**Visit note: 5-inch FPV quadcopter frame**

The customer runs a chain of drone-flying schools. Its students crash daily, and its own technicians do the repairs. It wants a bare frame for a 5-inch FPV quadcopter, 5,000 a year, delivered as a kit. The schools add everything electrical.

What it must carry:
- Four motors, 28 mm across, each on four M3 screws on a 16 mm circle. Each pulls 15 N. Propellers are 127 mm, and their tips must clear each other by 15 mm.
- A battery of 78 x 38 mm and 250 g, strapped on top, 10 mm clear of the propellers.
- A stack of boards up to 22 mm high, on either the 30.5 mm (M3) or the 20 mm (M2) square pattern, and a second place with both patterns for the video transmitter.
- A 19 mm wide camera on M2 side screws, set anywhere from level to 45 degrees up.
- A 150 g action camera held by cable ties.
- An SMA antenna socket with a two-hole flange, 12.2 mm between holes.

Complete aircraft: up to 750 g. Frame with its hardware: under 115 g. Assembled but bare, it must fit a case pocket of 240 x 210 x 40 mm.

It should survive 100 N upward on its outermost point beside a motor, and 100 N head-on at the camera, whose lens must not take the hit.

A broken corner has to be changed at the field with one hand key, leaving the electronics in place, and the aircraft should then fly on its old settings. They want as few kinds of spare as possible. They land on concrete and wet grass, and the screws undone for that repair must stay usable.

We are a plate-routing and small-turning shop. We have no moulds, and little bench labour for assembly.

**Design reasoning**

Flight loads first. Four motors at 15 N on 0.75 kg give 60 / 0.75 = 80 m/s². The 250 g battery then presses with 20 N and the action camera with 12 N. Those are small. The 100 N knocks will size this frame, and the repair rule will shape it.

**Where the four motors go**

Lengthwise I put the motors 145 mm apart, which leaves 145 - 127 = 18 mm between tips. The obvious layout is a square, 145 mm both ways. But the corner of a centred 78 x 38 mm battery would then lie 63.1 mm from a motor's axis, inside the propeller's 63.5 mm radius. So I widen the frame. At 172 mm across, the corner would be 74.9 mm away and clear by 11.4 mm, but moving the battery more than 3 mm forward or back for balance would bring it under 10 mm. At 2 x (19 + 11.5 + 63.5) = 188 mm it keeps 10 mm wherever it slides, even strapped 1.5 mm off centre, as long as the arms stand true. The discs also stay 30.5 mm from the centre line, well outside a body about 40 mm wide at the nose. The diagonal comes to 237 mm. Going much wider would run out of the 240 mm case.

**A corner that comes off by itself**

A single X-shaped plate would be lighter and have no joints, but one broken corner would mean stripping out every board. I use four separate arms. If all four met at the centre, their screws would sit under the boards. Instead the roots meet in pairs, about 34 mm ahead of and behind the centre, and the boards get the bay between. Each arm lies at 27.7 degrees to the cross axis.

Each root is sandwiched between the bottom plate and a V-shaped clamp plate shared by the pair. Two M3 screws per arm come from below. The outer ends in a press nut on the clamp plate, the inner in a post that also carries the top plate. With those two screws out and the neighbour's two slackened, the arm slides out sideways. The top plate and boards stay put.

The arm is carbon-epoxy plate with its fibres lengthwise, 5 mm thick, tapering from 11 to 8 mm. The worst section is where it leaves the clamp, 82 mm from the motor's axis. There, 100 N at the tip gives 100 x 107 mm = 10.7 N m. On a section modulus of 10.9 x 5² / 6 = 45 mm³ that is about 235 MPa, against 600 MPa for the sheet. Full thrust gives about 27 MPa and lifts the motor about 0.5 mm. A 4 mm arm would see about 370 MPa and have half the stiffness. Since 100 N is only an estimate of a crash, I keep the 5 mm. Aluminium arms of the same size would add some 30 g to the carbon set's 43 g and break the mass limit.

The joint must hold too. At 1 N m an M3 screw clamps with about 1 / (0.2 x 0.003) = 1.7 kN. The knock makes 11.5 N m about the screw pair, which moves the clamping pressure 11.5 / 3.3 kN = 3.5 mm off the screws' axes. That is just outside the rim of the nut's flange, so the 2 mm clamp plate is still squeezed more than bent.

The two screws also locate the arm, so their holes in arm and bottom plate are 3.05 mm. Set 12.4 mm apart, they let a 3.00 mm screw swing the motor 0.1 / 12.4 x 90 = 0.7 mm. Ordinary 3.2 mm holes would allow 2.9 mm. Real M3 threads can be as thin as 2.87 mm, and then the swing reaches 2.6 mm. The technician should therefore take a rule and set both motors of that pair 145 mm from those at the other end before tightening. The diagonals would change by only 0.5 mm.

Neighbouring corners need mirrored roots. I chamfer the arm on both faces and give its root holes lead-ins on both, so it can be turned over. One spare fits all four corners. The clamp plate serves front and rear, and one camera plate serves either side.

**The box between the plates**

The top plate stands 25 mm above the bottom plate, 3 mm more than the tallest stack. Four 25 mm posts stand at the ends. Four 18 mm posts stand on the clamp plates, since 5 + 2 + 18 = 25. They are turned 6061 aluminium, anodised because bare aluminium against carbon corrodes in the wet. Knurled ends let fingers spin them onto their screws.

Both main plates are 2.5 mm carbon. If all the weight sat at the centre, each motor pair would bend the body with 30 N x 72.5 mm = 2.2 N m. The bottom plate alone, with 23 mm left between its openings there, would see about 90 MPa. The top plate spans 71 mm between middle posts. The battery's 20 N at mid-span on about 13 mm of net width gives 26 MPa.

The main stack screws into press nuts on the 30.5 mm square or uses the M2 holes on the 20 mm square. Both patterns repeat 62 mm behind the centre with plain holes. Motor wires lie along the arms, and the battery leads pass through the 14 mm gap between the rear middle posts. A silicone pad on the top plate keeps the battery from sliding.

**A nose that gets hit**

Two upright 2.5 mm plates hold the camera in a 19.3 mm gap. Brackets with screws would add parts, so each plate stands by a foot tab in the bottom plate and two tabs in blind pockets under the top plate. It is 25.05 mm high between 25.00 mm posts, so the nose screws clamp it. The camera's face stands 7 mm before its screws. A beak 2 mm past a level face would still let the lower corner of a 19 mm high camera lead it by 2.5 mm at 45 degrees and fully forward. So the beaks reach 4.6 mm further, 2.1 mm past that corner. Head-on, each plate takes 50 N. If the foot tab took it all, the 0.9 mm of slot end left between the corner reliefs, 1.7 mm deep, would bear about 33 MPa.

The camera screws slide in slots. Fully forward and at 45 degrees, the top of a 19 mm high camera just meets the top plate's edge.

On concrete the frame stands on two 3 mm skids. The arm screws' heads are 1.65 mm high, so they stay 1.35 mm off flat ground, where 2 mm skids would leave 0.35 mm. The skids' own four screws are sunk 1 mm under the wearing face, and their sockets will get scuffed once that has worn away.

**Cutting and putting together**

With no moulds, routing from sheet suits all seven kinds of plate. A laser would char the resin. Inside corners keep a cutter radius of at least 0.9 mm in the thin plates' windows and 1.2 mm in the arms. Where square tabs seat, the corners are relieved instead. The pad is cut on a steel-rule die. Screws and press nuts are bought, and all twenty screws take a 2 mm key.

Assembly needs no jig, but the same rule: the motors' places are set 145 mm apart lengthwise before the arm screws are tightened. Of the 2.6 mm swing 2.3 mm is lengthwise, so two facing arms left swung inwards would leave only 18 - 2 x 2.3 = 13.4 mm between propeller tips. Press in the nuts, push the inner screws up and lay the bottom plate on their heads. They stand as pins for the arms and clamp plates, and the middle posts spin on. Then come the outer screws, skids with end posts, camera plates, top plate and pad. Every screw gets removable threadlocker.

**Against the brief**

- Propeller gaps: met between tips, with 18 mm against 15 mm, but missed at the battery in the worst case. True arms leave at least 11.5 mm to a battery on the centre line, wherever it slides for balance. Strapped 1.5 mm off centre, it still has 10 mm with the arms true. Two arms on one side can swing the same way and still stand 145 mm apart. That brings one motor up to 2.6 x sin 27.7° = 1.2 mm inwards, and leaves 10.3 mm to a battery on the centre line but 8.8 mm to one strapped 1.5 mm off it. Before release each motor must therefore move 1.5 mm outwards, which makes the frame 236 mm wide.
- Case: met, 233 x 187 x 34.5 mm in 240 x 210 x 40 mm.
- Mass: about 112 g with hardware, by estimate, against 115 g, so the frame is to be weighed.
- Motors, boards and antenna: met, with M3 holes on a 16 mm circle, both board patterns in both places, flange slots 12.2 mm apart and 25 mm of height for the 22 mm stack.
- Battery and action camera at full thrust: met, 26 MPa and under 10 MPa in the top plate, of the sheet's 600 MPa.
- 100 N on a tip: the arm holds by calculation, at 235 MPa. Crushing at the clamped root, and the bending and twisting of the body, are to be tested.
- 100 N head-on: low stresses at the tabs; the blow itself is to be tested. The beaks lead a 19 mm high camera at every tilt, by 4.6 - 2.5 = 2.1 mm at 45 degrees and fully forward. They may show in the picture. Whether they also lead the lens isn't shown: that depends on how far it stands out of the camera's face. If the chosen camera's lens passes the beaks, they must grow.
- Camera tilt: 45 degrees only with the camera fully forward and no margin. To be tested with the chosen camera; if it touches, the top plate's front edge must be cut back.
- Corner change: met but for needing a rule, with two screws out, two slackened and the boards in place. It stays at one key only if the motor's own four screws also take 2 mm. A middle post that turns with its screw has to be held by its knurl. Setting the motors takes a rule besides the key, so one key alone stays open: the customer has to be asked whether a rule may be carried, or the roots need closer-fitting dowels.
- Old settings after a repair: to be tested, and dependent on setting the motors 145 mm apart lengthwise.
- Repair screws: clear of concrete on flat ground only, by 3 - 1.65 = 1.35 mm, and until the skids have worn by as much. The skids' own heads are reached sooner, after 1 mm. The eight arm screws are stainless, since blackened steel rusts in wet grass unless it is kept oiled. Their hold and their softer sockets at 1 N m are to be tested.
- Few spares: ten kinds of made piece, four of screw and two of press nut, with one arm for all corners.
- 5,000 a year: not shown. That is 60,000 plates, 40,000 posts and 40,000 press nuts, whose machine and bench hours have to be worked out.

The other weak spot is the top plate's tail, where only 0.3 mm of the top face remains between each countersink and the chamfered edge. That is the price of a slim tail, and it stays open: the 1 N m tightening torque must be proved there, or the tail made wider.

design.py (build123d, millimetres) builds the pieces and their assembly, and ends with product, the parts list, where each made piece names the folder of its shop programs. Its other words: bodies: what moves as one, the first standing still; joins: how the copies of a body hold; joints: a tree, each at 0 in the pose drawn; order: each copy with the way it comes from, and how far; show: about six seconds of the product at work; carries: the load of its use; yearly: how many are made in a year; spec: the ratings, loads, sizes and flows of such a product; tools: tool points with their payload.

FILE: design.py
"""The nose points to -y."""

import functools
import math

from build123d import *


# Every plate is cut from bought carbon sheet of 55 GPa and 600 MPa or better in bending, with the fibres along the piece.
# Full thrust bends an arm to 27 MPa and lifts its motor 0.5 mm; 100 N on its tip gives 235 MPa; with a motor it rings at 140 Hz.
PLATE_STOCK = "3K twill carbon-epoxy plate, T700"
LAMINATE = "phenolic laminate"

# Thicknesses
PLATE_T = 2.5
ARM_T = 5
CLAMP_T = 2
BUMPER_T = 3
PAD_T = 1.5
PLATE_CHAMFER = 0.2
ARM_CHAMFER = 0.4
CORNER_R = 0.9  # least inside radius of the thin plates' windows
ARM_CORNER_R = 1.2  # least inside radius of the arms
LEAD_IN = 0.3  # where a screw, nut or tab enters

# Standoffs
END_STANDOFF_L = 25  # faced to length within 0.02
MIDDLE_STANDOFF_L = END_STANDOFF_L - ARM_T - CLAMP_T
STANDOFF_D = 6
WAIST_D = 5.2
KNURL_L = 5
KNURL_TEETH, KNURL_ROWS, KNURL_DEPTH = 18, 4, 0.15  # diamond knurl
WAIST_RAMP = 0.8
STANDOFF_CHAMFER = 0.3
THREAD_DEPTH = 8
THREAD_CHAMFER = 0.3

# Heights of the undersides; the bumpers stand on the floor
BOTTOM_Z = BUMPER_T
ARM_Z = BOTTOM_Z + PLATE_T
CLAMP_Z = ARM_Z + ARM_T
MIDDLE_STANDOFF_Z = CLAMP_Z + CLAMP_T
TOP_Z = ARM_Z + END_STANDOFF_L
PAD_Z = TOP_Z + PLATE_T

# Screws and nuts
M3 = 3
M3_PITCH = 0.5
M3_CORE = M3 - M3_PITCH
M3_HOLE = 3.2
M3_MOUTH_D = M3_HOLE + 2 * LEAD_IN
ROOT_HOLE = 3.05  # in arm and bottom plate: the two screws are the arm's dowels, and hold it within 0.5 degrees if 3.00 mm thick, 1.7 if 2.87
ROOT_MOUTH_D = ROOT_HOLE + 2 * LEAD_IN
M2_HOLE = 2.1
SOCKET_AF = 2
SOCKET_DEPTH = 1.2
BUTTON_D, BUTTON_H = 5.7, 1.65  # ISO 7380 M3
BUTTON_RIM, BUTTON_FLAT_D, BUTTON_R = 0.3, 2.6, 3.2
FLAT_HEAD_D, FLAT_HEAD_H = 6, 1.7  # DIN 7991 M3
COUNTERSINK_D = M3 + 2 * FLAT_HEAD_H  # at 1 N m a head spreads the narrowest ear to 65 MPa, 200 at the bore
BUMPER_HOLE = 3.8  # leaves 0.7 mm of the bumper under its countersink
BUMPER_SINK = 1  # the bumper wears this far before its screws' heads are reached
OUTER_SCREW_L, INNER_SCREW_L, BUMPER_SCREW_L, TOP_SCREW_L = 12, 16, 10, 8
NUT_HOLE = 4.2
NUT_KNURL_D, NUT_SHANK_D, NUT_TEETH = 4.5, 4.1, 16  # the crests cut into the hole and the roots clear it
CLAMP_NUT_SHANK, STACK_NUT_SHANK = 1.8, 2.2
NUT_MOUTH_D = NUT_HOLE + 2 * LEAD_IN
NUT_CHAMFER = 0.15
NUT_TOOTH_R = 0.3
CLAMP_NUT_D, CLAMP_NUT_H = 6.3, 1.5
STACK_NUT_D, STACK_NUT_H = 5.6, 1

# Places in plan, on the +x side
MOTOR = (94, 72.5)  # the propellers stay 10 mm clear of the battery wherever it slides
OUTER_SCREW = (18.5, 26.5)
INNER_SCREW = (10, 35.5)
NOSE_SCREW = (15.5, -69.5)
TAIL_SCREW = (10, 86.5)
LARGE_STACK = 30.5  # flight-stack pattern 30.5 x 30.5, M3
SMALL_STACK = 20  # flight-stack pattern 20 x 20, M2
REAR_BAY_Y = 62

# Outlines are lists of corners (x, y, radius). A half outline runs from the centre line back to it.

# Arm: the motor's axis is its origin, and x points to the tip
ARM_ANGLE = 27.7
MOTOR_PCD = 16  # motor base 16 x 16: four M3 on a 16 mm circle
SHAFT_RELIEF_D = 7.5
ARM_BLADE = [(-83, 5.5, 4), (-14.5, 4, 10), (-8, 11, 2), (-3.5, 10, 2), (-1.5, 7.5, 2), (1.5, 7.5, 2), (3.5, 10, 2),
             (8, 10.5, 1.5), (10, 8.5, 2), (19.5, 6, 20), (26.5, 0, 2.5)]
GUARD_WINDOW = [(8.5, 0, ARM_CORNER_R), (13, 3.5, 2), (19, 1.5, ARM_CORNER_R)]
ROOT_GAP = 0.05  # the two roots of a pair butt within the play of their screws
ROOT_FRONT = [(22.5, 25.5, 3), (19.5, 21.5, 2.5), (4, 30.5, 5)]  # in plan, shared with the clamp plate
ROOT_BUTT = [(ROOT_GAP / 2, 31, 0.6), (ROOT_GAP / 2, 37.5, 0.6)]
ROOT_BACK = [(4, 38, 6), (9, 40, 6)]

# Clamp plate
CLAMP_END = [(18.5, 38.5, 2), (25, 30.5, 1.2)]

# Camera plate: x is the frame's y, and y the height over the bottom plate
CAMERA_GAP = 19.3  # micro FPV camera, 19 mm body
CAMERA_PLATE_X = (CAMERA_GAP + PLATE_T) / 2
CAMERA_PIVOT = (-77.5, 15)
CAMERA_SLOT_L = 6.5  # M2 camera screws; slid to the front, the camera tilts 45 degrees clear of the top plate
CAMERA_NIP = 0.05  # cut within 0.02: the nose screws draw the top plate onto the camera plates and clamp them
CAMERA_PLATE_H = END_STANDOFF_L + CAMERA_NIP
TAB_SIDE_PLAY, TAB_END_PLAY = 0.1, 0.05  # over the sheet's 0.08, and over the finish pass's 0.02 on tab and seat
TAB_R, RELIEF_R = 0.4, 0.6
FOOT_TAB_Y, FOOT_TAB_L, FOOT_TAB_H = -75.5, 7, 2.4
HEAD_TAB_Y, RAIL_TAB_Y, UPPER_TAB_L, UPPER_TAB_H = -65, -42.5, 3, 1.5  # both clear of the countersinks
POCKET_DEPTH, POCKET_LEAD_IN = 1.7, 0.5
RAIL_TOP, RAIL_END, RAIL_R = 22, 21.5, 1.5  # the rail runs back under the tie slots and leaves room for the ties
BEAK = (-94, 13)  # leads the lower corner of a camera tilted to 45 degrees
BEAK_R = 0.6
CAMERA_FRONT = [(-79, CAMERA_PLATE_H, 3), (-87, 21.5, 10), (*BEAK, BEAK_R), (-79.5, 9.5, 2.5), (-82, 1.5, 2), (-82, 0, 0)]
CAMERA_BACK = [(-69.5, 0, 0), (-72, 7, 12), (-68.5, 16.5, 1.5), (-44.5, 18.5, 4)]

# Bottom plate
BOTTOM_NOSE = [(0, -83, 12), (7, -81, 1.2), (9, -84, 1.5), (16.5, -79.5, 14), (19, -67.5, 2), (16, -64.5, 2), (16, -52, 30),
               (17, -41, 7)]
BOTTOM_LOBE = [(17, 10, 1.5), (19, 12, 2), (19, 20, 6), (25, 29, 3)]  # the same fore and aft
BOTTOM_TAIL = [(18, 40, 6), (18.5, 48.5, 2), (12.5, 53.5, 2.5), (12, 70, 1.5), (19, 75, 2), (17.5, 80, 1.5), (13.5, 82.5, 1.5),
               (13, 89, 2), (7.5, 92, 1)]
TAIL_NOTCH = [(5, 89.5, 1), (0, 89, 20)]
NOSE_WINDOW = [(1.5, -79, CORNER_R), (5.5, -78.5, 2), (9.5, -68.5, CORNER_R), (1.5, -70.5, CORNER_R)]
CHIN_WINDOW = [(2, -67, CORNER_R), (10.5, -64, CORNER_R), (11, -50.5, CORNER_R), (2, -57, CORNER_R)]
THROAT_WINDOW = [(1.5, -52, CORNER_R), (9.5, -46, CORNER_R), (2.5, -37.5, CORNER_R)]
BAY_WINDOW = [(1.5, 12, CORNER_R), (5.5, 9.5, CORNER_R), (10, 21, 1.2), (6.5, 24, 2.5), (3.5, 23, 2)]
CENTRE_WINDOW = [(0, -8, 1.2), (3, -6, 1.5), (3, 6, 1.5), (0, 8, 1.2)]
STRAP_SLOT = [(5, -5, CORNER_R), (7.5, -4.5, CORNER_R), (7.5, 4.5, CORNER_R), (5, 5, CORNER_R)]
REAR_WINDOWS = [[(1.5, 41, CORNER_R), (5.5, 43, 2), (7, 58, CORNER_R), (1.5, 56, CORNER_R)],
                [(2, 58.5, CORNER_R), (6.5, 60.5, CORNER_R), (6, 69.5, CORNER_R), (2, 68, CORNER_R)]]
TAIL_WINDOW = [(0, 69, 3), (5.5, 71.5, 1.2), (5.5, 80, 3)]
TAIL_WINDOW_END = [(4.5, 83, 1.2), (0, 84, 4)]  # the tail bumper follows it

# Bumpers
NOSE_BUMPER = [(0, -84.5, 12), (6.5, -82.5, 1.2), (9, -86.5, 1.8), (17.5, -81, 16), (20.5, -66.5, 1.8), (15, -63, 2),
               (10.5, -64, 5), (0, -68, 3)]
TAIL_BUMPER = [(5.5, 80, 0.6), (14.5, 83, 1), (13.5, 90.5, 2), (7, 93.5, 1.2)]

# Top plate
WAIST_SWELL = [(13.5, -6.5, 5), (14.2, -3.5, 5), (14.2, 3.5, 5), (13.5, 6.5, 5)]
TOP_OUTLINE = [(0, -68.5, 11), (8, -71, 8), (10, -78, 0.8), (17.5, -76.5, 7), (20.5, -66.5, 3), (15.5, -62.5, 3), (15.5, -41, 2),
               (16.5, -38.5, 2), (16, -31, 2), (13.5, -28.5, 2), *WAIST_SWELL, (13.5, 28.5, 2), (17, 32, 2), (17.5, 39, 2),
               (13.5, 44, 3), (11, 69.5, 4), (16, 76.5, 2), (13, 90.5, 2), (7, 93.5, 0.8), (6, 84, 1.5), (0, 81.5, 2)]
BROW_WINDOW = [(6.5, -69, CORNER_R), (8, -60, 1.2), (6, -56, CORNER_R), (1.5, -62, CORNER_R), (3, -66.5, 2)]
MOUNT_WINDOW = [(8, -44.5, CORNER_R), (7.5, -42, CORNER_R), (0, -40, 4)]
TIE_SLOT_W, TIE_SLOT_L = 2, 3.5
MOUNT_SLOT_X, MOUNT_SLOT_Y, MOUNT_SLOT_PITCH, MOUNT_SLOTS, MOUNT_SLOT_ANGLE = 11.5, -54, 6, 3, 25
LATTICE_END = [(1.5, 19, CORNER_R), (9.5, 28.5, CORNER_R), (1.5, 36, CORNER_R)]
LATTICE_SIDE = [(9.5, 6, CORNER_R), (9.5, 24, CORNER_R), (2.5, 15.5, CORNER_R)]
LATTICE_MIDDLE = [(1.5, 1.5, CORNER_R), (9.5, 1.5, CORNER_R), (1.5, 12, CORNER_R)]
LEAD_WINDOW = [(0, 39, 3), (6, 41.5, 1.5), (4, 65, 2), (0, 66.5, 3)]
ANTENNA_Y, ANTENNA_D = 74.5, 6.5  # SMA antenna socket, 1/4-36 barrel
SMA_FLANGE_PITCH = 12.2  # SMA two-hole flange: its M2 screws keep the socket from turning

# Battery pad
PAD_OUTLINE = [(0, -17.5, 1.5), (9, -28, 1), (13, -28, 1), (13, 29, 2), (16.5, 32.5, 2), (16.5, 38.5, 2), (13, 44, 3),
               (11, 60, 1), (5, 60, 1), (6.5, 41.5, 1.5), (0, 38.5, 3)]
PAD_HOLE_D = 6.5


def flip(corners, x=-1, y=1):
    """The corners mirrored across the frame (x) or along it (y), in reverse order."""
    return [(x * u, y * v, r) for u, v, r in reversed(corners)]


def whole(half):
    """A half outline closed with its mirror image across the frame."""
    return half + flip([corner for corner in half if corner[0]])


def both_sides(*places):
    return [(side * x, y) for x, y in places for side in (1, -1)]


def four_corners(x, y):
    return both_sides((x, -y), (x, y))


def square(side, y=0):
    return [(u, y + v) for u, v in four_corners(side / 2, side / 2)]


def upright(places, z):
    return [Location((x, y, z)) for x, y in places]


def inverted(places, z):
    return [Location((x, y, z), (180, 0, 0)) for x, y in places]


def on_arm(x, y):
    """A place in plan, in the coordinates of the rear +x arm."""
    place = Vector(x - MOTOR[0], y - MOTOR[1]).rotate(Axis.Z, -ARM_ANGLE)
    return place.X, place.Y


def profile(corners):
    """The face inside the corners, each rounded with its radius."""
    points = [Vector(x, y) for x, y, _ in corners]
    arcs = []
    for k, (point, (_, _, radius)) in enumerate(zip(points, corners)):
        back, on = ((points[(k + step) % len(points)] - point).normalized() for step in (-1, 1))
        half = math.radians(back.get_angle(on)) / 2
        reach = radius / math.tan(half)
        crown = point + (back + on).normalized() * (radius / math.sin(half) - radius) if radius else point
        arcs.append((point + back * reach, crown, point + on * reach))
    edges = []
    for (start, crown, end), (following, _, _) in zip(arcs, arcs[1:] + arcs[:1]):
        if start != end:
            edges.append(Edge.make_three_point_arc(start, crown, end))
        edges.append(Edge.make_line(end, following))
    face = Face(Wire(edges))
    return face if face.normal_at().Z > 0 else -face


def pair(corners):
    """A window and its twin on the other side."""
    return [corners, flip(corners)]


def quartet(corners):
    return pair(corners) + pair(flip(corners, 1, -1))


def windows(*outlines):
    return [profile(corners) for corners in outlines]


def rim(part, *ends):
    """The outer edges of a plate's underside (0) or top (-1)."""
    return [edge for end in ends for edge in part.faces().sort_by(Axis.Z)[end].outer_wire().edges()]


def all_edges(part):
    """The edges of a plate's outline and windows, on both faces."""
    faces = part.faces().sort_by(Axis.Z)
    return faces[0].edges() + faces[-1].edges()


ARM_SCREWS = four_corners(*OUTER_SCREW) + four_corners(*INNER_SCREW)
END_SCREWS = both_sides(NOSE_SCREW, TAIL_SCREW)
TOP_SCREWS = END_SCREWS + four_corners(*INNER_SCREW)


def arm_sketch():
    root = [(*on_arm(x, y), r) for x, y, r in ROOT_FRONT + ROOT_BUTT + ROOT_BACK]
    with BuildSketch() as sketch:
        add(profile(root + ARM_BLADE + flip(ARM_BLADE[:-1], 1, -1)))
        add(windows(GUARD_WINDOW + flip(GUARD_WINDOW[1:], 1, -1)), mode=Mode.SUBTRACT)
        Circle(SHAFT_RELIEF_D / 2, mode=Mode.SUBTRACT)
    return sketch.sketch


ROOT_HOLES = [on_arm(*OUTER_SCREW), on_arm(*INNER_SCREW)]
MOTOR_HOLES = square(MOTOR_PCD / math.sqrt(2))


def make_arm():
    """One piece for all four corners: two of them lie turned over."""
    with BuildPart() as arm:
        extrude(arm_sketch(), ARM_T)
        chamfer(rim(arm, 0, -1), ARM_CHAMFER)
        with Locations(*MOTOR_HOLES):
            Hole(M3_HOLE / 2)
        with Locations(*upright(ROOT_HOLES, ARM_T), *inverted(ROOT_HOLES, 0)):
            CounterSinkHole(ROOT_HOLE / 2, ROOT_MOUTH_D / 2, counter_sink_angle=90)
    return arm.part


def seat_sketch(tab_length, *stations):
    """Seats for the camera plates' square tabs. The corners are relieved diagonally, which leaves all four walls to bear"""
    width, length = PLATE_T + TAB_SIDE_PLAY, tab_length + TAB_END_PLAY
    inset = RELIEF_R * math.sqrt(2)
    with BuildSketch() as sketch:
        with Locations(*both_sides(*[(CAMERA_PLATE_X, y) for y in stations])):
            Rectangle(width, length)
            with GridLocations(width - inset, length - inset, 2, 2):
                Circle(RELIEF_R)
    return sketch.sketch


def foot_slot_sketch():
    return seat_sketch(FOOT_TAB_L, FOOT_TAB_Y)


def pocket_sketch():
    return seat_sketch(UPPER_TAB_L, HEAD_TAB_Y, RAIL_TAB_Y)


def bottom_plate_sketch():
    side = BOTTOM_NOSE + flip(BOTTOM_LOBE, 1, -1) + BOTTOM_LOBE + BOTTOM_TAIL
    with BuildSketch() as sketch:
        add(profile(whole(side + TAIL_NOTCH)))
        for window in (NOSE_WINDOW, CHIN_WINDOW, THROAT_WINDOW, STRAP_SLOT, *REAR_WINDOWS):
            add(windows(*pair(window)), mode=Mode.SUBTRACT)
        add(windows(*quartet(BAY_WINDOW), whole(CENTRE_WINDOW), whole(TAIL_WINDOW + TAIL_WINDOW_END)), mode=Mode.SUBTRACT)
    return sketch.sketch


BOTTOM_HOLES = {M2_HOLE: square(SMALL_STACK) + square(SMALL_STACK, REAR_BAY_Y), M3_HOLE: square(LARGE_STACK, REAR_BAY_Y)}
STACK_NUTS = square(LARGE_STACK)


def make_bottom_plate():
    with BuildPart() as plate:
        extrude(bottom_plate_sketch(), PLATE_T)
        chamfer(all_edges(plate), PLATE_CHAMFER)
        extrude(foot_slot_sketch(), PLATE_T, mode=Mode.SUBTRACT)
        chamfer(plate.edges(Select.LAST).group_by(Axis.Z)[-1], LEAD_IN)
        for diameter, places in BOTTOM_HOLES.items():
            with Locations(*places):
                Hole(diameter / 2)
        for diameter, places in ((ROOT_HOLE, ARM_SCREWS), (M3_HOLE, END_SCREWS), (NUT_HOLE, STACK_NUTS)):
            with Locations(*inverted(places, 0)):
                CounterSinkHole(diameter / 2, diameter / 2 + LEAD_IN, counter_sink_angle=90)
    return plate.part


def top_plate_sketch():
    with BuildSketch() as sketch:
        add(profile(whole(TOP_OUTLINE)))
        add(windows(*pair(BROW_WINDOW), whole(MOUNT_WINDOW), whole(LEAD_WINDOW)), mode=Mode.SUBTRACT)
        add(windows(*quartet(LATTICE_END), *quartet(LATTICE_SIDE), *quartet(LATTICE_MIDDLE)), mode=Mode.SUBTRACT)
        # Tie slots for an action camera's mount
        for side in (1, -1):
            with Locations((side * MOUNT_SLOT_X, MOUNT_SLOT_Y)), GridLocations(0, MOUNT_SLOT_PITCH, 1, MOUNT_SLOTS):
                SlotOverall(TIE_SLOT_L, TIE_SLOT_W, rotation=-side * MOUNT_SLOT_ANGLE, mode=Mode.SUBTRACT)
        # Antenna hole between the slots for its flange screws
        with Locations((0, ANTENNA_Y)):
            Circle(ANTENNA_D / 2, mode=Mode.SUBTRACT)
        with Locations(*both_sides((SMA_FLANGE_PITCH / 2, ANTENNA_Y))):
            SlotOverall(TIE_SLOT_L, M2_HOLE, rotation=90, mode=Mode.SUBTRACT)
    return sketch.sketch


def make_top_plate():
    with BuildPart() as plate:
        extrude(top_plate_sketch(), PLATE_T)
        chamfer(all_edges(plate), PLATE_CHAMFER)
        # Blind seats underneath for the camera plates' upper tabs
        extrude(pocket_sketch(), POCKET_DEPTH, mode=Mode.SUBTRACT)
        chamfer(plate.edges(Select.LAST).group_by(Axis.Z)[0], POCKET_LEAD_IN)
        with Locations(*upright(TOP_SCREWS, PLATE_T)):
            CounterSinkHole(M3_HOLE / 2, COUNTERSINK_D / 2, counter_sink_angle=90)
    return plate.part


def clamp_plate_sketch():
    front, back = [(0, ROOT_BUTT[0][1], 10)], [(0, ROOT_BUTT[1][1], 10)]
    with BuildSketch() as sketch:
        add(profile(whole(back + ROOT_BACK + CLAMP_END + ROOT_FRONT + front)))
    return sketch.sketch


def make_clamp_plate():
    with BuildPart() as plate:
        extrude(clamp_plate_sketch(), CLAMP_T)
        chamfer(rim(plate, -1), PLATE_CHAMFER)
        with Locations(*inverted(both_sides(INNER_SCREW), 0)):
            CounterSinkHole(M3_HOLE / 2, M3_MOUTH_D / 2, counter_sink_angle=90)
        with Locations(*upright(both_sides(OUTER_SCREW), CLAMP_T)):
            CounterSinkHole(NUT_HOLE / 2, NUT_MOUTH_D / 2, counter_sink_angle=90)
    return plate.part


def camera_plate_sketch():
    top, tip = CAMERA_PLATE_H, CAMERA_PLATE_H + UPPER_TAB_H
    foot_front, foot_back = FOOT_TAB_Y - FOOT_TAB_L / 2, FOOT_TAB_Y + FOOT_TAB_L / 2
    head_front, head_back = HEAD_TAB_Y - UPPER_TAB_L / 2, HEAD_TAB_Y + UPPER_TAB_L / 2
    rail_front, rail_back = RAIL_TAB_Y - UPPER_TAB_L / 2, RAIL_TAB_Y + UPPER_TAB_L / 2
    foot_tab = [(foot_front, 0, 0), (foot_front, -FOOT_TAB_H, TAB_R), (foot_back, -FOOT_TAB_H, TAB_R), (foot_back, 0, 0)]
    rail_tab = [(rail_back, RAIL_END, RAIL_R), (rail_back, tip, TAB_R), (rail_front, tip, TAB_R), (rail_front, RAIL_TOP, RAIL_R)]
    head_tab = [(head_back, RAIL_TOP, RAIL_R), (head_back, tip, TAB_R), (head_front, tip, TAB_R), (head_front, top, 0)]
    with BuildSketch() as sketch:
        add(profile(CAMERA_FRONT + foot_tab + CAMERA_BACK + rail_tab + head_tab))
        # Reliefs keep the cutter's radius out of the tabs' roots
        with Locations((foot_front - RELIEF_R, 0), (foot_back + RELIEF_R, 0), (head_front - RELIEF_R, top)):
            Circle(RELIEF_R, mode=Mode.SUBTRACT)
        with Locations(CAMERA_PIVOT):
            SlotOverall(CAMERA_SLOT_L, M2_HOLE, mode=Mode.SUBTRACT)
    return sketch.sketch


def make_camera_plate():
    with BuildPart() as plate:
        extrude(camera_plate_sketch(), PLATE_T)
        chamfer(rim(plate, 0, -1), PLATE_CHAMFER)
    return plate.part


def nose_bumper_sketch():
    with BuildSketch() as sketch:
        add(profile(whole(NOSE_BUMPER)))
        add(windows(*pair(NOSE_WINDOW)), mode=Mode.SUBTRACT)
    return sketch.sketch


def tail_bumper_sketch():
    with BuildSketch() as sketch:
        add(profile(whole(TAIL_WINDOW_END[::-1] + TAIL_BUMPER + TAIL_NOTCH)))
    return sketch.sketch


def bumper(sketch, screw):
    """A skid under the bottom plate, countersunk from below."""
    with BuildPart() as plate:
        extrude(sketch, BUMPER_T)
        chamfer(all_edges(plate), PLATE_CHAMFER)
        with Locations(*inverted(both_sides(screw), 0)):
            Cylinder(COUNTERSINK_D / 2, BUMPER_SINK, align=(Align.CENTER, Align.CENTER, Align.MAX), mode=Mode.SUBTRACT)
        with Locations(*inverted(both_sides(screw), BUMPER_SINK)):
            CounterSinkHole(BUMPER_HOLE / 2, COUNTERSINK_D / 2, counter_sink_angle=90)
    return plate.part


def make_nose_bumper():
    return bumper(nose_bumper_sketch(), NOSE_SCREW)


def make_tail_bumper():
    return bumper(tail_bumper_sketch(), TAIL_SCREW)


PAD_WINDOWS = pair(LATTICE_END) + quartet(LATTICE_SIDE) + quartet(LATTICE_MIDDLE)


def battery_pad_sketch():
    with BuildSketch() as sketch:
        add(profile(whole(PAD_OUTLINE)))
        add(windows(*PAD_WINDOWS), mode=Mode.SUBTRACT)
        with Locations(*both_sides(INNER_SCREW)):
            Circle(PAD_HOLE_D / 2, mode=Mode.SUBTRACT)
    return sketch.sketch


def make_battery_pad():
    with BuildPart() as pad:
        extrude(battery_pad_sketch(), PAD_T)
    return pad.part


@functools.cache
def knurl_pits():
    """What the wheels press into one band: staggered rows of diamonds, about z = 0."""
    pitch = (KNURL_L - 2 * STANDOFF_CHAMFER) / KNURL_ROWS
    across = math.pi * STANDOFF_D / KNURL_TEETH
    with BuildPart() as pit:
        for depth, share in ((-0.02, 0.48), (KNURL_DEPTH, 0.1)):
            with BuildSketch(Plane.YZ.offset(STANDOFF_D / 2 - depth)):
                Polygon((share * across, 0), (0, share * pitch), (-share * across, 0), (0, -share * pitch), align=None)
        loft(ruled=True)
    return [Location((0, 0, row * pitch / 2), (0, 0, (tooth + row / 2 + 0.25) * 360 / KNURL_TEETH)) * pit.part
            for row in range(1 - KNURL_ROWS, KNURL_ROWS) for tooth in range(KNURL_TEETH)]


def standoff(length):
    """A waisted post with a knurled band and an M3 thread at each end."""
    outer, waist = STANDOFF_D / 2, WAIST_D / 2
    end = [(M3_CORE / 2, THREAD_DEPTH), (M3 / 2, THREAD_DEPTH), (M3 / 2, THREAD_CHAMFER), (M3 / 2 + THREAD_CHAMFER, 0),
           (outer - STANDOFF_CHAMFER, 0), (outer, STANDOFF_CHAMFER), (outer, KNURL_L), (waist, KNURL_L + WAIST_RAMP)]
    with BuildPart() as post:
        with BuildSketch(Plane.XZ):
            Polygon(*end, *[(r, length - z) for r, z in reversed(end)], align=None)
        revolve(axis=Axis.Z)
        with Locations((0, 0, KNURL_L / 2), (0, 0, length - KNURL_L / 2)):
            add(knurl_pits(), mode=Mode.SUBTRACT)
    return post.part


def make_end_standoff():
    return standoff(END_STANDOFF_L)


def make_middle_standoff():
    return standoff(MIDDLE_STANDOFF_L)


def hex_socket(top):
    with BuildSketch(Plane.XY.offset(top)) as sketch:
        RegularPolygon(SOCKET_AF / 2, 6, major_radius=False)
    return extrude(sketch.sketch, -SOCKET_DEPTH, mode=Mode.PRIVATE)


def make_button_screw(length):
    """ISO 7380 M3."""
    socket = hex_socket(BUTTON_H)
    brim, crown = (BUTTON_D / 2, BUTTON_RIM), (BUTTON_FLAT_D / 2, BUTTON_H)
    with BuildPart() as screw:
        with BuildSketch(Plane.XZ):
            with BuildLine():
                Polyline(crown, (0, BUTTON_H), (0, -length), (M3_CORE / 2, -length), (M3 / 2, M3_PITCH / 2 - length), (M3 / 2, 0),
                         (BUTTON_D / 2, 0), brim)
                RadiusArc(brim, crown, -BUTTON_R)
            make_face()
        revolve(axis=Axis.Z)
        add(socket, mode=Mode.SUBTRACT)
    return screw.part


def make_flat_screw(length):
    """DIN 7991 M3; the origin is in the head's top face."""
    socket = hex_socket(0)
    land = FLAT_HEAD_H - (FLAT_HEAD_D - M3) / 2
    with BuildPart() as screw:
        with BuildSketch(Plane.XZ):
            Polygon((0, 0), (0, -length), (M3_CORE / 2, -length), (M3 / 2, M3_PITCH / 2 - length), (M3 / 2, -FLAT_HEAD_H),
                    (FLAT_HEAD_D / 2, -land), (FLAT_HEAD_D / 2, 0), align=None)
        revolve(axis=Axis.Z)
        add(socket, mode=Mode.SUBTRACT)
    return screw.part


def make_press_nut(diameter, height, shank):
    """M3 press nut: the flange stands on z = 0, the knurled shank reaches down into the plate and ends in a plain pilot."""
    with BuildPart() as nut:
        Cylinder(diameter / 2, height, align=(Align.CENTER, Align.CENTER, Align.MIN))
        Cylinder(NUT_SHANK_D / 2, shank, align=(Align.CENTER, Align.CENTER, Align.MAX))
        chamfer(rim(nut, 0, -1), NUT_CHAMFER)
        with BuildSketch():
            with PolarLocations(NUT_KNURL_D / 2 - NUT_TOOTH_R, NUT_TEETH):
                RegularPolygon(NUT_TOOTH_R, 3)
        extrude(amount=LEAD_IN - shank)
        Hole(M3 / 2)
    return nut.part


def arm_place(x, y):
    """The arm whose motor stands at x, y; on one diagonal the arms lie turned over."""
    heading = math.copysign(ARM_ANGLE if x > 0 else 180 - ARM_ANGLE, y)
    place = Location((x, y, ARM_Z), (0, 0, heading))
    return place if x * y > 0 else place * Location((0, 0, ARM_T), (180, 0, 0))


if __name__ == "__main__":
    arm, clamp_plate, camera_plate = make_arm(), make_clamp_plate(), make_camera_plate()
    end_standoff, middle_standoff = make_end_standoff(), make_middle_standoff()
    outer_screw, inner_screw = make_button_screw(OUTER_SCREW_L), make_button_screw(INNER_SCREW_L)
    bumper_screw, top_screw = make_flat_screw(BUMPER_SCREW_L), make_flat_screw(TOP_SCREW_L)
    clamp_nut = make_press_nut(CLAMP_NUT_D, CLAMP_NUT_H, CLAMP_NUT_SHANK)
    stack_nut = make_press_nut(STACK_NUT_D, STACK_NUT_H, STACK_NUT_SHANK)
    assembly = Compound(children=[
        Location((0, 0, BOTTOM_Z)) * make_bottom_plate(),  # Bottom plate-1
        *[arm_place(x, y) * arm for x, y in four_corners(*MOTOR)],  # Arm
        Location((0, 0, CLAMP_Z), (0, 0, 180)) * clamp_plate,  # Clamp plate-1
        Location((0, 0, CLAMP_Z)) * clamp_plate,  # Clamp plate-2
        Location((0, 0, 0)) * make_nose_bumper(),  # Nose bumper-1
        Location((0, 0, 0)) * make_tail_bumper(),  # Tail bumper-1
        *[Location((side * CAMERA_PLATE_X - PLATE_T / 2, 0, ARM_Z), (90, 90, 0)) * camera_plate for side in (1, -1)],  # Camera plate
        *[place * end_standoff for place in upright(END_SCREWS, ARM_Z)],  # End standoff
        *[place * middle_standoff for place in upright(four_corners(*INNER_SCREW), MIDDLE_STANDOFF_Z)],  # Middle standoff
        Location((0, 0, TOP_Z)) * make_top_plate(),  # Top plate-1
        Location((0, 0, PAD_Z)) * make_battery_pad(),  # Battery pad-1
        *[place * stack_nut for place in inverted(STACK_NUTS, BOTTOM_Z)],  # Stack nut
        *[place * clamp_nut for place in upright(four_corners(*OUTER_SCREW), MIDDLE_STANDOFF_Z)],  # Clamp nut
        *[place * outer_screw for place in inverted(four_corners(*OUTER_SCREW), BOTTOM_Z)],  # Outer arm screw
        *[place * inner_screw for place in inverted(four_corners(*INNER_SCREW), BOTTOM_Z)],  # Inner arm screw
        *[place * bumper_screw for place in inverted(END_SCREWS, BUMPER_SINK)],  # Bumper screw
        *[place * top_screw for place in upright(TOP_SCREWS, PAD_Z)],  # Top screw
    ])


def copies(name, *numbers):
    return [f"{name}-{n}" for n in numbers or (1, 2, 3, 4)]


def thread(male, start, end):
    return {"male": male, "d": M3, "pitch": M3_PITCH, "from": [0, 0, start], "to": [0, 0, end]}


def plate_entry(folder):
    return {"folder": folder, "stock": PLATE_STOCK, "material": LAMINATE, "finish": "#47484c plastic"}  # matt twill weave


def standoff_entry(folder, length):
    return {"folder": folder, "material": "aluminium 6061-T6", "finish": "#85868c anodised aluminium",
            "threads": [thread(False, 0, THREAD_DEPTH), thread(False, length, length - THREAD_DEPTH)]}


def flat_screw_entry(length, grams):
    return {"bought": f"DIN 7991 M3x{length} countersunk socket screw, grade 12.9", "material": "steel", "finish": "blackened steel",
            "grams": grams, "threads": [thread(True, -FLAT_HEAD_H, -length)]}


def nut_entry(diameter, height, shank, finish, grams):
    return {"bought": f"M3 press nut, knurled shank {NUT_KNURL_D} x {shank}, flange {diameter} x {height}", "material": "steel",
            "finish": finish, "grams": grams, "threads": [thread(False, height, -shank)]}


UP, DOWN = [0, 0, 1], [0, 0, -1]


def arm_pair_steps(name, clamp, *numbers):
    """The arms and their clamp plate go over the inner screws, and the standoffs hold them while the outer screws are driven."""
    return [*[{"put": [arm_copy], "from": UP, "travel": 15} for arm_copy in copies("Arm", *numbers)],
            {"group": name, "steps": [{"put": [clamp]}, {"put": copies("Clamp nut", *numbers), "from": UP, "travel": 10}]},
            {"put": [f"@{name}"], "from": UP, "travel": 15},
            {"put": copies("Middle standoff", *numbers), "from": UP, "travel": 15},
            {"put": copies("Outer arm screw", *numbers), "from": DOWN, "travel": 20}]


def bumper_steps(name, bumper_copy, *numbers):
    """The bumper comes with its two screws in it, which locate it; the standoffs are spun onto them by their knurls."""
    return [{"group": name, "steps": [{"put": [bumper_copy]}, {"put": copies("Bumper screw", *numbers), "from": DOWN, "travel": 15}]},
            {"put": [f"@{name}"], "from": DOWN, "travel": 15},
            {"put": copies("End standoff", *numbers), "from": UP, "travel": 30}]


THRUST = 15  # newtons, a 2207 motor on a 5-inch propeller
KNOCK = 100  # newtons, on an arm's tip or head-on against the camera plates' beaks; an estimate
KNOCK_AT = (arm_place(*MOTOR) * Pos(ARM_BLADE[-1][0] - ARM_BLADE[-1][2], 0)).position  # under the tip of Arm-3
BATTERY_KG, ACTION_CAMERA_KG = 0.25, 0.15
PULL_UP = 80  # m/s2, with all four motors at full thrust

product = {
    "name": "FPV quadcopter frame",
    "yearly": 5000,
    "pieces": {
        "Bottom plate": plate_entry("bottom_plate"),
        "Arm": plate_entry("arm"),
        "Clamp plate": plate_entry("clamp_plate"),
        "Nose bumper": plate_entry("nose_bumper"),
        "Tail bumper": plate_entry("tail_bumper"),
        "Camera plate": plate_entry("camera_plate"),
        "Top plate": plate_entry("top_plate"),
        "End standoff": standoff_entry("end_standoff", END_STANDOFF_L),
        "Middle standoff": standoff_entry("middle_standoff", MIDDLE_STANDOFF_L),
        "Battery pad": {"folder": "battery_pad", "material": "silicone", "finish": "black rubber"},
        "Stack nut": nut_entry(STACK_NUT_D, STACK_NUT_H, STACK_NUT_SHANK, "blackened steel", 0.25),
        "Clamp nut": nut_entry(CLAMP_NUT_D, CLAMP_NUT_H, CLAMP_NUT_SHANK, "zinc steel", 0.4),
        # Arm screws are stainless A2-70, the rest grade 12.9; all go in at 1 N m with removable threadlocker, which no join lists
        "Outer arm screw": {"bought": f"ISO7380 M3x{OUTER_SCREW_L}", "finish": "stainless steel"},
        "Inner arm screw": {"bought": f"ISO7380 M3x{INNER_SCREW_L}", "finish": "stainless steel"},
        "Bumper screw": flat_screw_entry(BUMPER_SCREW_L, 0.65),
        "Top screw": flat_screw_entry(TOP_SCREW_L, 0.55),
    },
    "bodies": {"frame": ["Bottom plate-1"]},
    "joins": [
        *[[nut, "Bottom plate-1", "press"] for nut in copies("Stack nut")],
        *[[nut, "Clamp plate-1", "press"] for nut in copies("Clamp nut", 1, 2)],
        *[[nut, "Clamp plate-2", "press"] for nut in copies("Clamp nut", 3, 4)],
        ["Battery pad-1", "Top plate-1", "glue"],  # the sheet's own peel-and-stick backing
    ],
    "joints": [],
    "order": [
        {"put": ["Bottom plate-1"]},
        {"put": copies("Stack nut"), "from": DOWN, "travel": 10},
        {"put": copies("Inner arm screw"), "from": DOWN, "travel": 25},  # the plate lies on their heads, and they stand up as pins
        *arm_pair_steps("front clamp", "Clamp plate-1", 1, 2),
        *arm_pair_steps("rear clamp", "Clamp plate-2", 3, 4),
        *bumper_steps("nose skid", "Nose bumper-1", 1, 2),
        *bumper_steps("tail skid", "Tail bumper-1", 3, 4),
        {"put": copies("Camera plate", 1, 2), "from": UP, "travel": 35},
        {"put": ["Top plate-1"], "from": UP, "travel": 15},
        {"put": copies("Top screw", *range(1, 9)), "from": UP, "travel": 15},
        {"put": ["Battery pad-1"], "from": UP, "travel": 10},
    ],
    "show": [],
    "tools": [{"on": "Battery pad-1", "at": [0, 0, PAD_Z + PAD_T], "payload_kg": BATTERY_KG},
              {"on": "Top plate-1", "at": [0, MOUNT_SLOT_Y, PAD_Z], "payload_kg": ACTION_CAMERA_KG}],
    "carries": [{"on": ["Battery pad-1"], "newtons": BATTERY_KG * PULL_UP}, {"on": ["Top plate-1"], "newtons": ACTION_CAMERA_KG * PULL_UP}],
    "spec": {
        "grams": 105,
        "mates": [["Arm-1", f"PCD {MOTOR_PCD}"], ["Bottom plate-1", f"holes {LARGE_STACK}"], ["Bottom plate-1", f"holes {SMALL_STACK}"]],
        "loads": [*[{"on": name, "newtons": THRUST, "way": UP, "at": [x, y, CLAMP_Z]} for name, (x, y) in zip(copies("Arm"), four_corners(*MOTOR))],
                  {"on": "Arm-3", "newtons": KNOCK, "way": UP, "at": list(KNOCK_AT)},
                  *[{"on": name, "newtons": KNOCK / 2, "way": [0, 1, 0], "at": [x, y, ARM_Z + BEAK[1]]}
                    for name, (x, y) in zip(copies("Camera plate", 1, 2), both_sides((CAMERA_PLATE_X, BEAK[0] + BEAK_R)))]],
    },
}
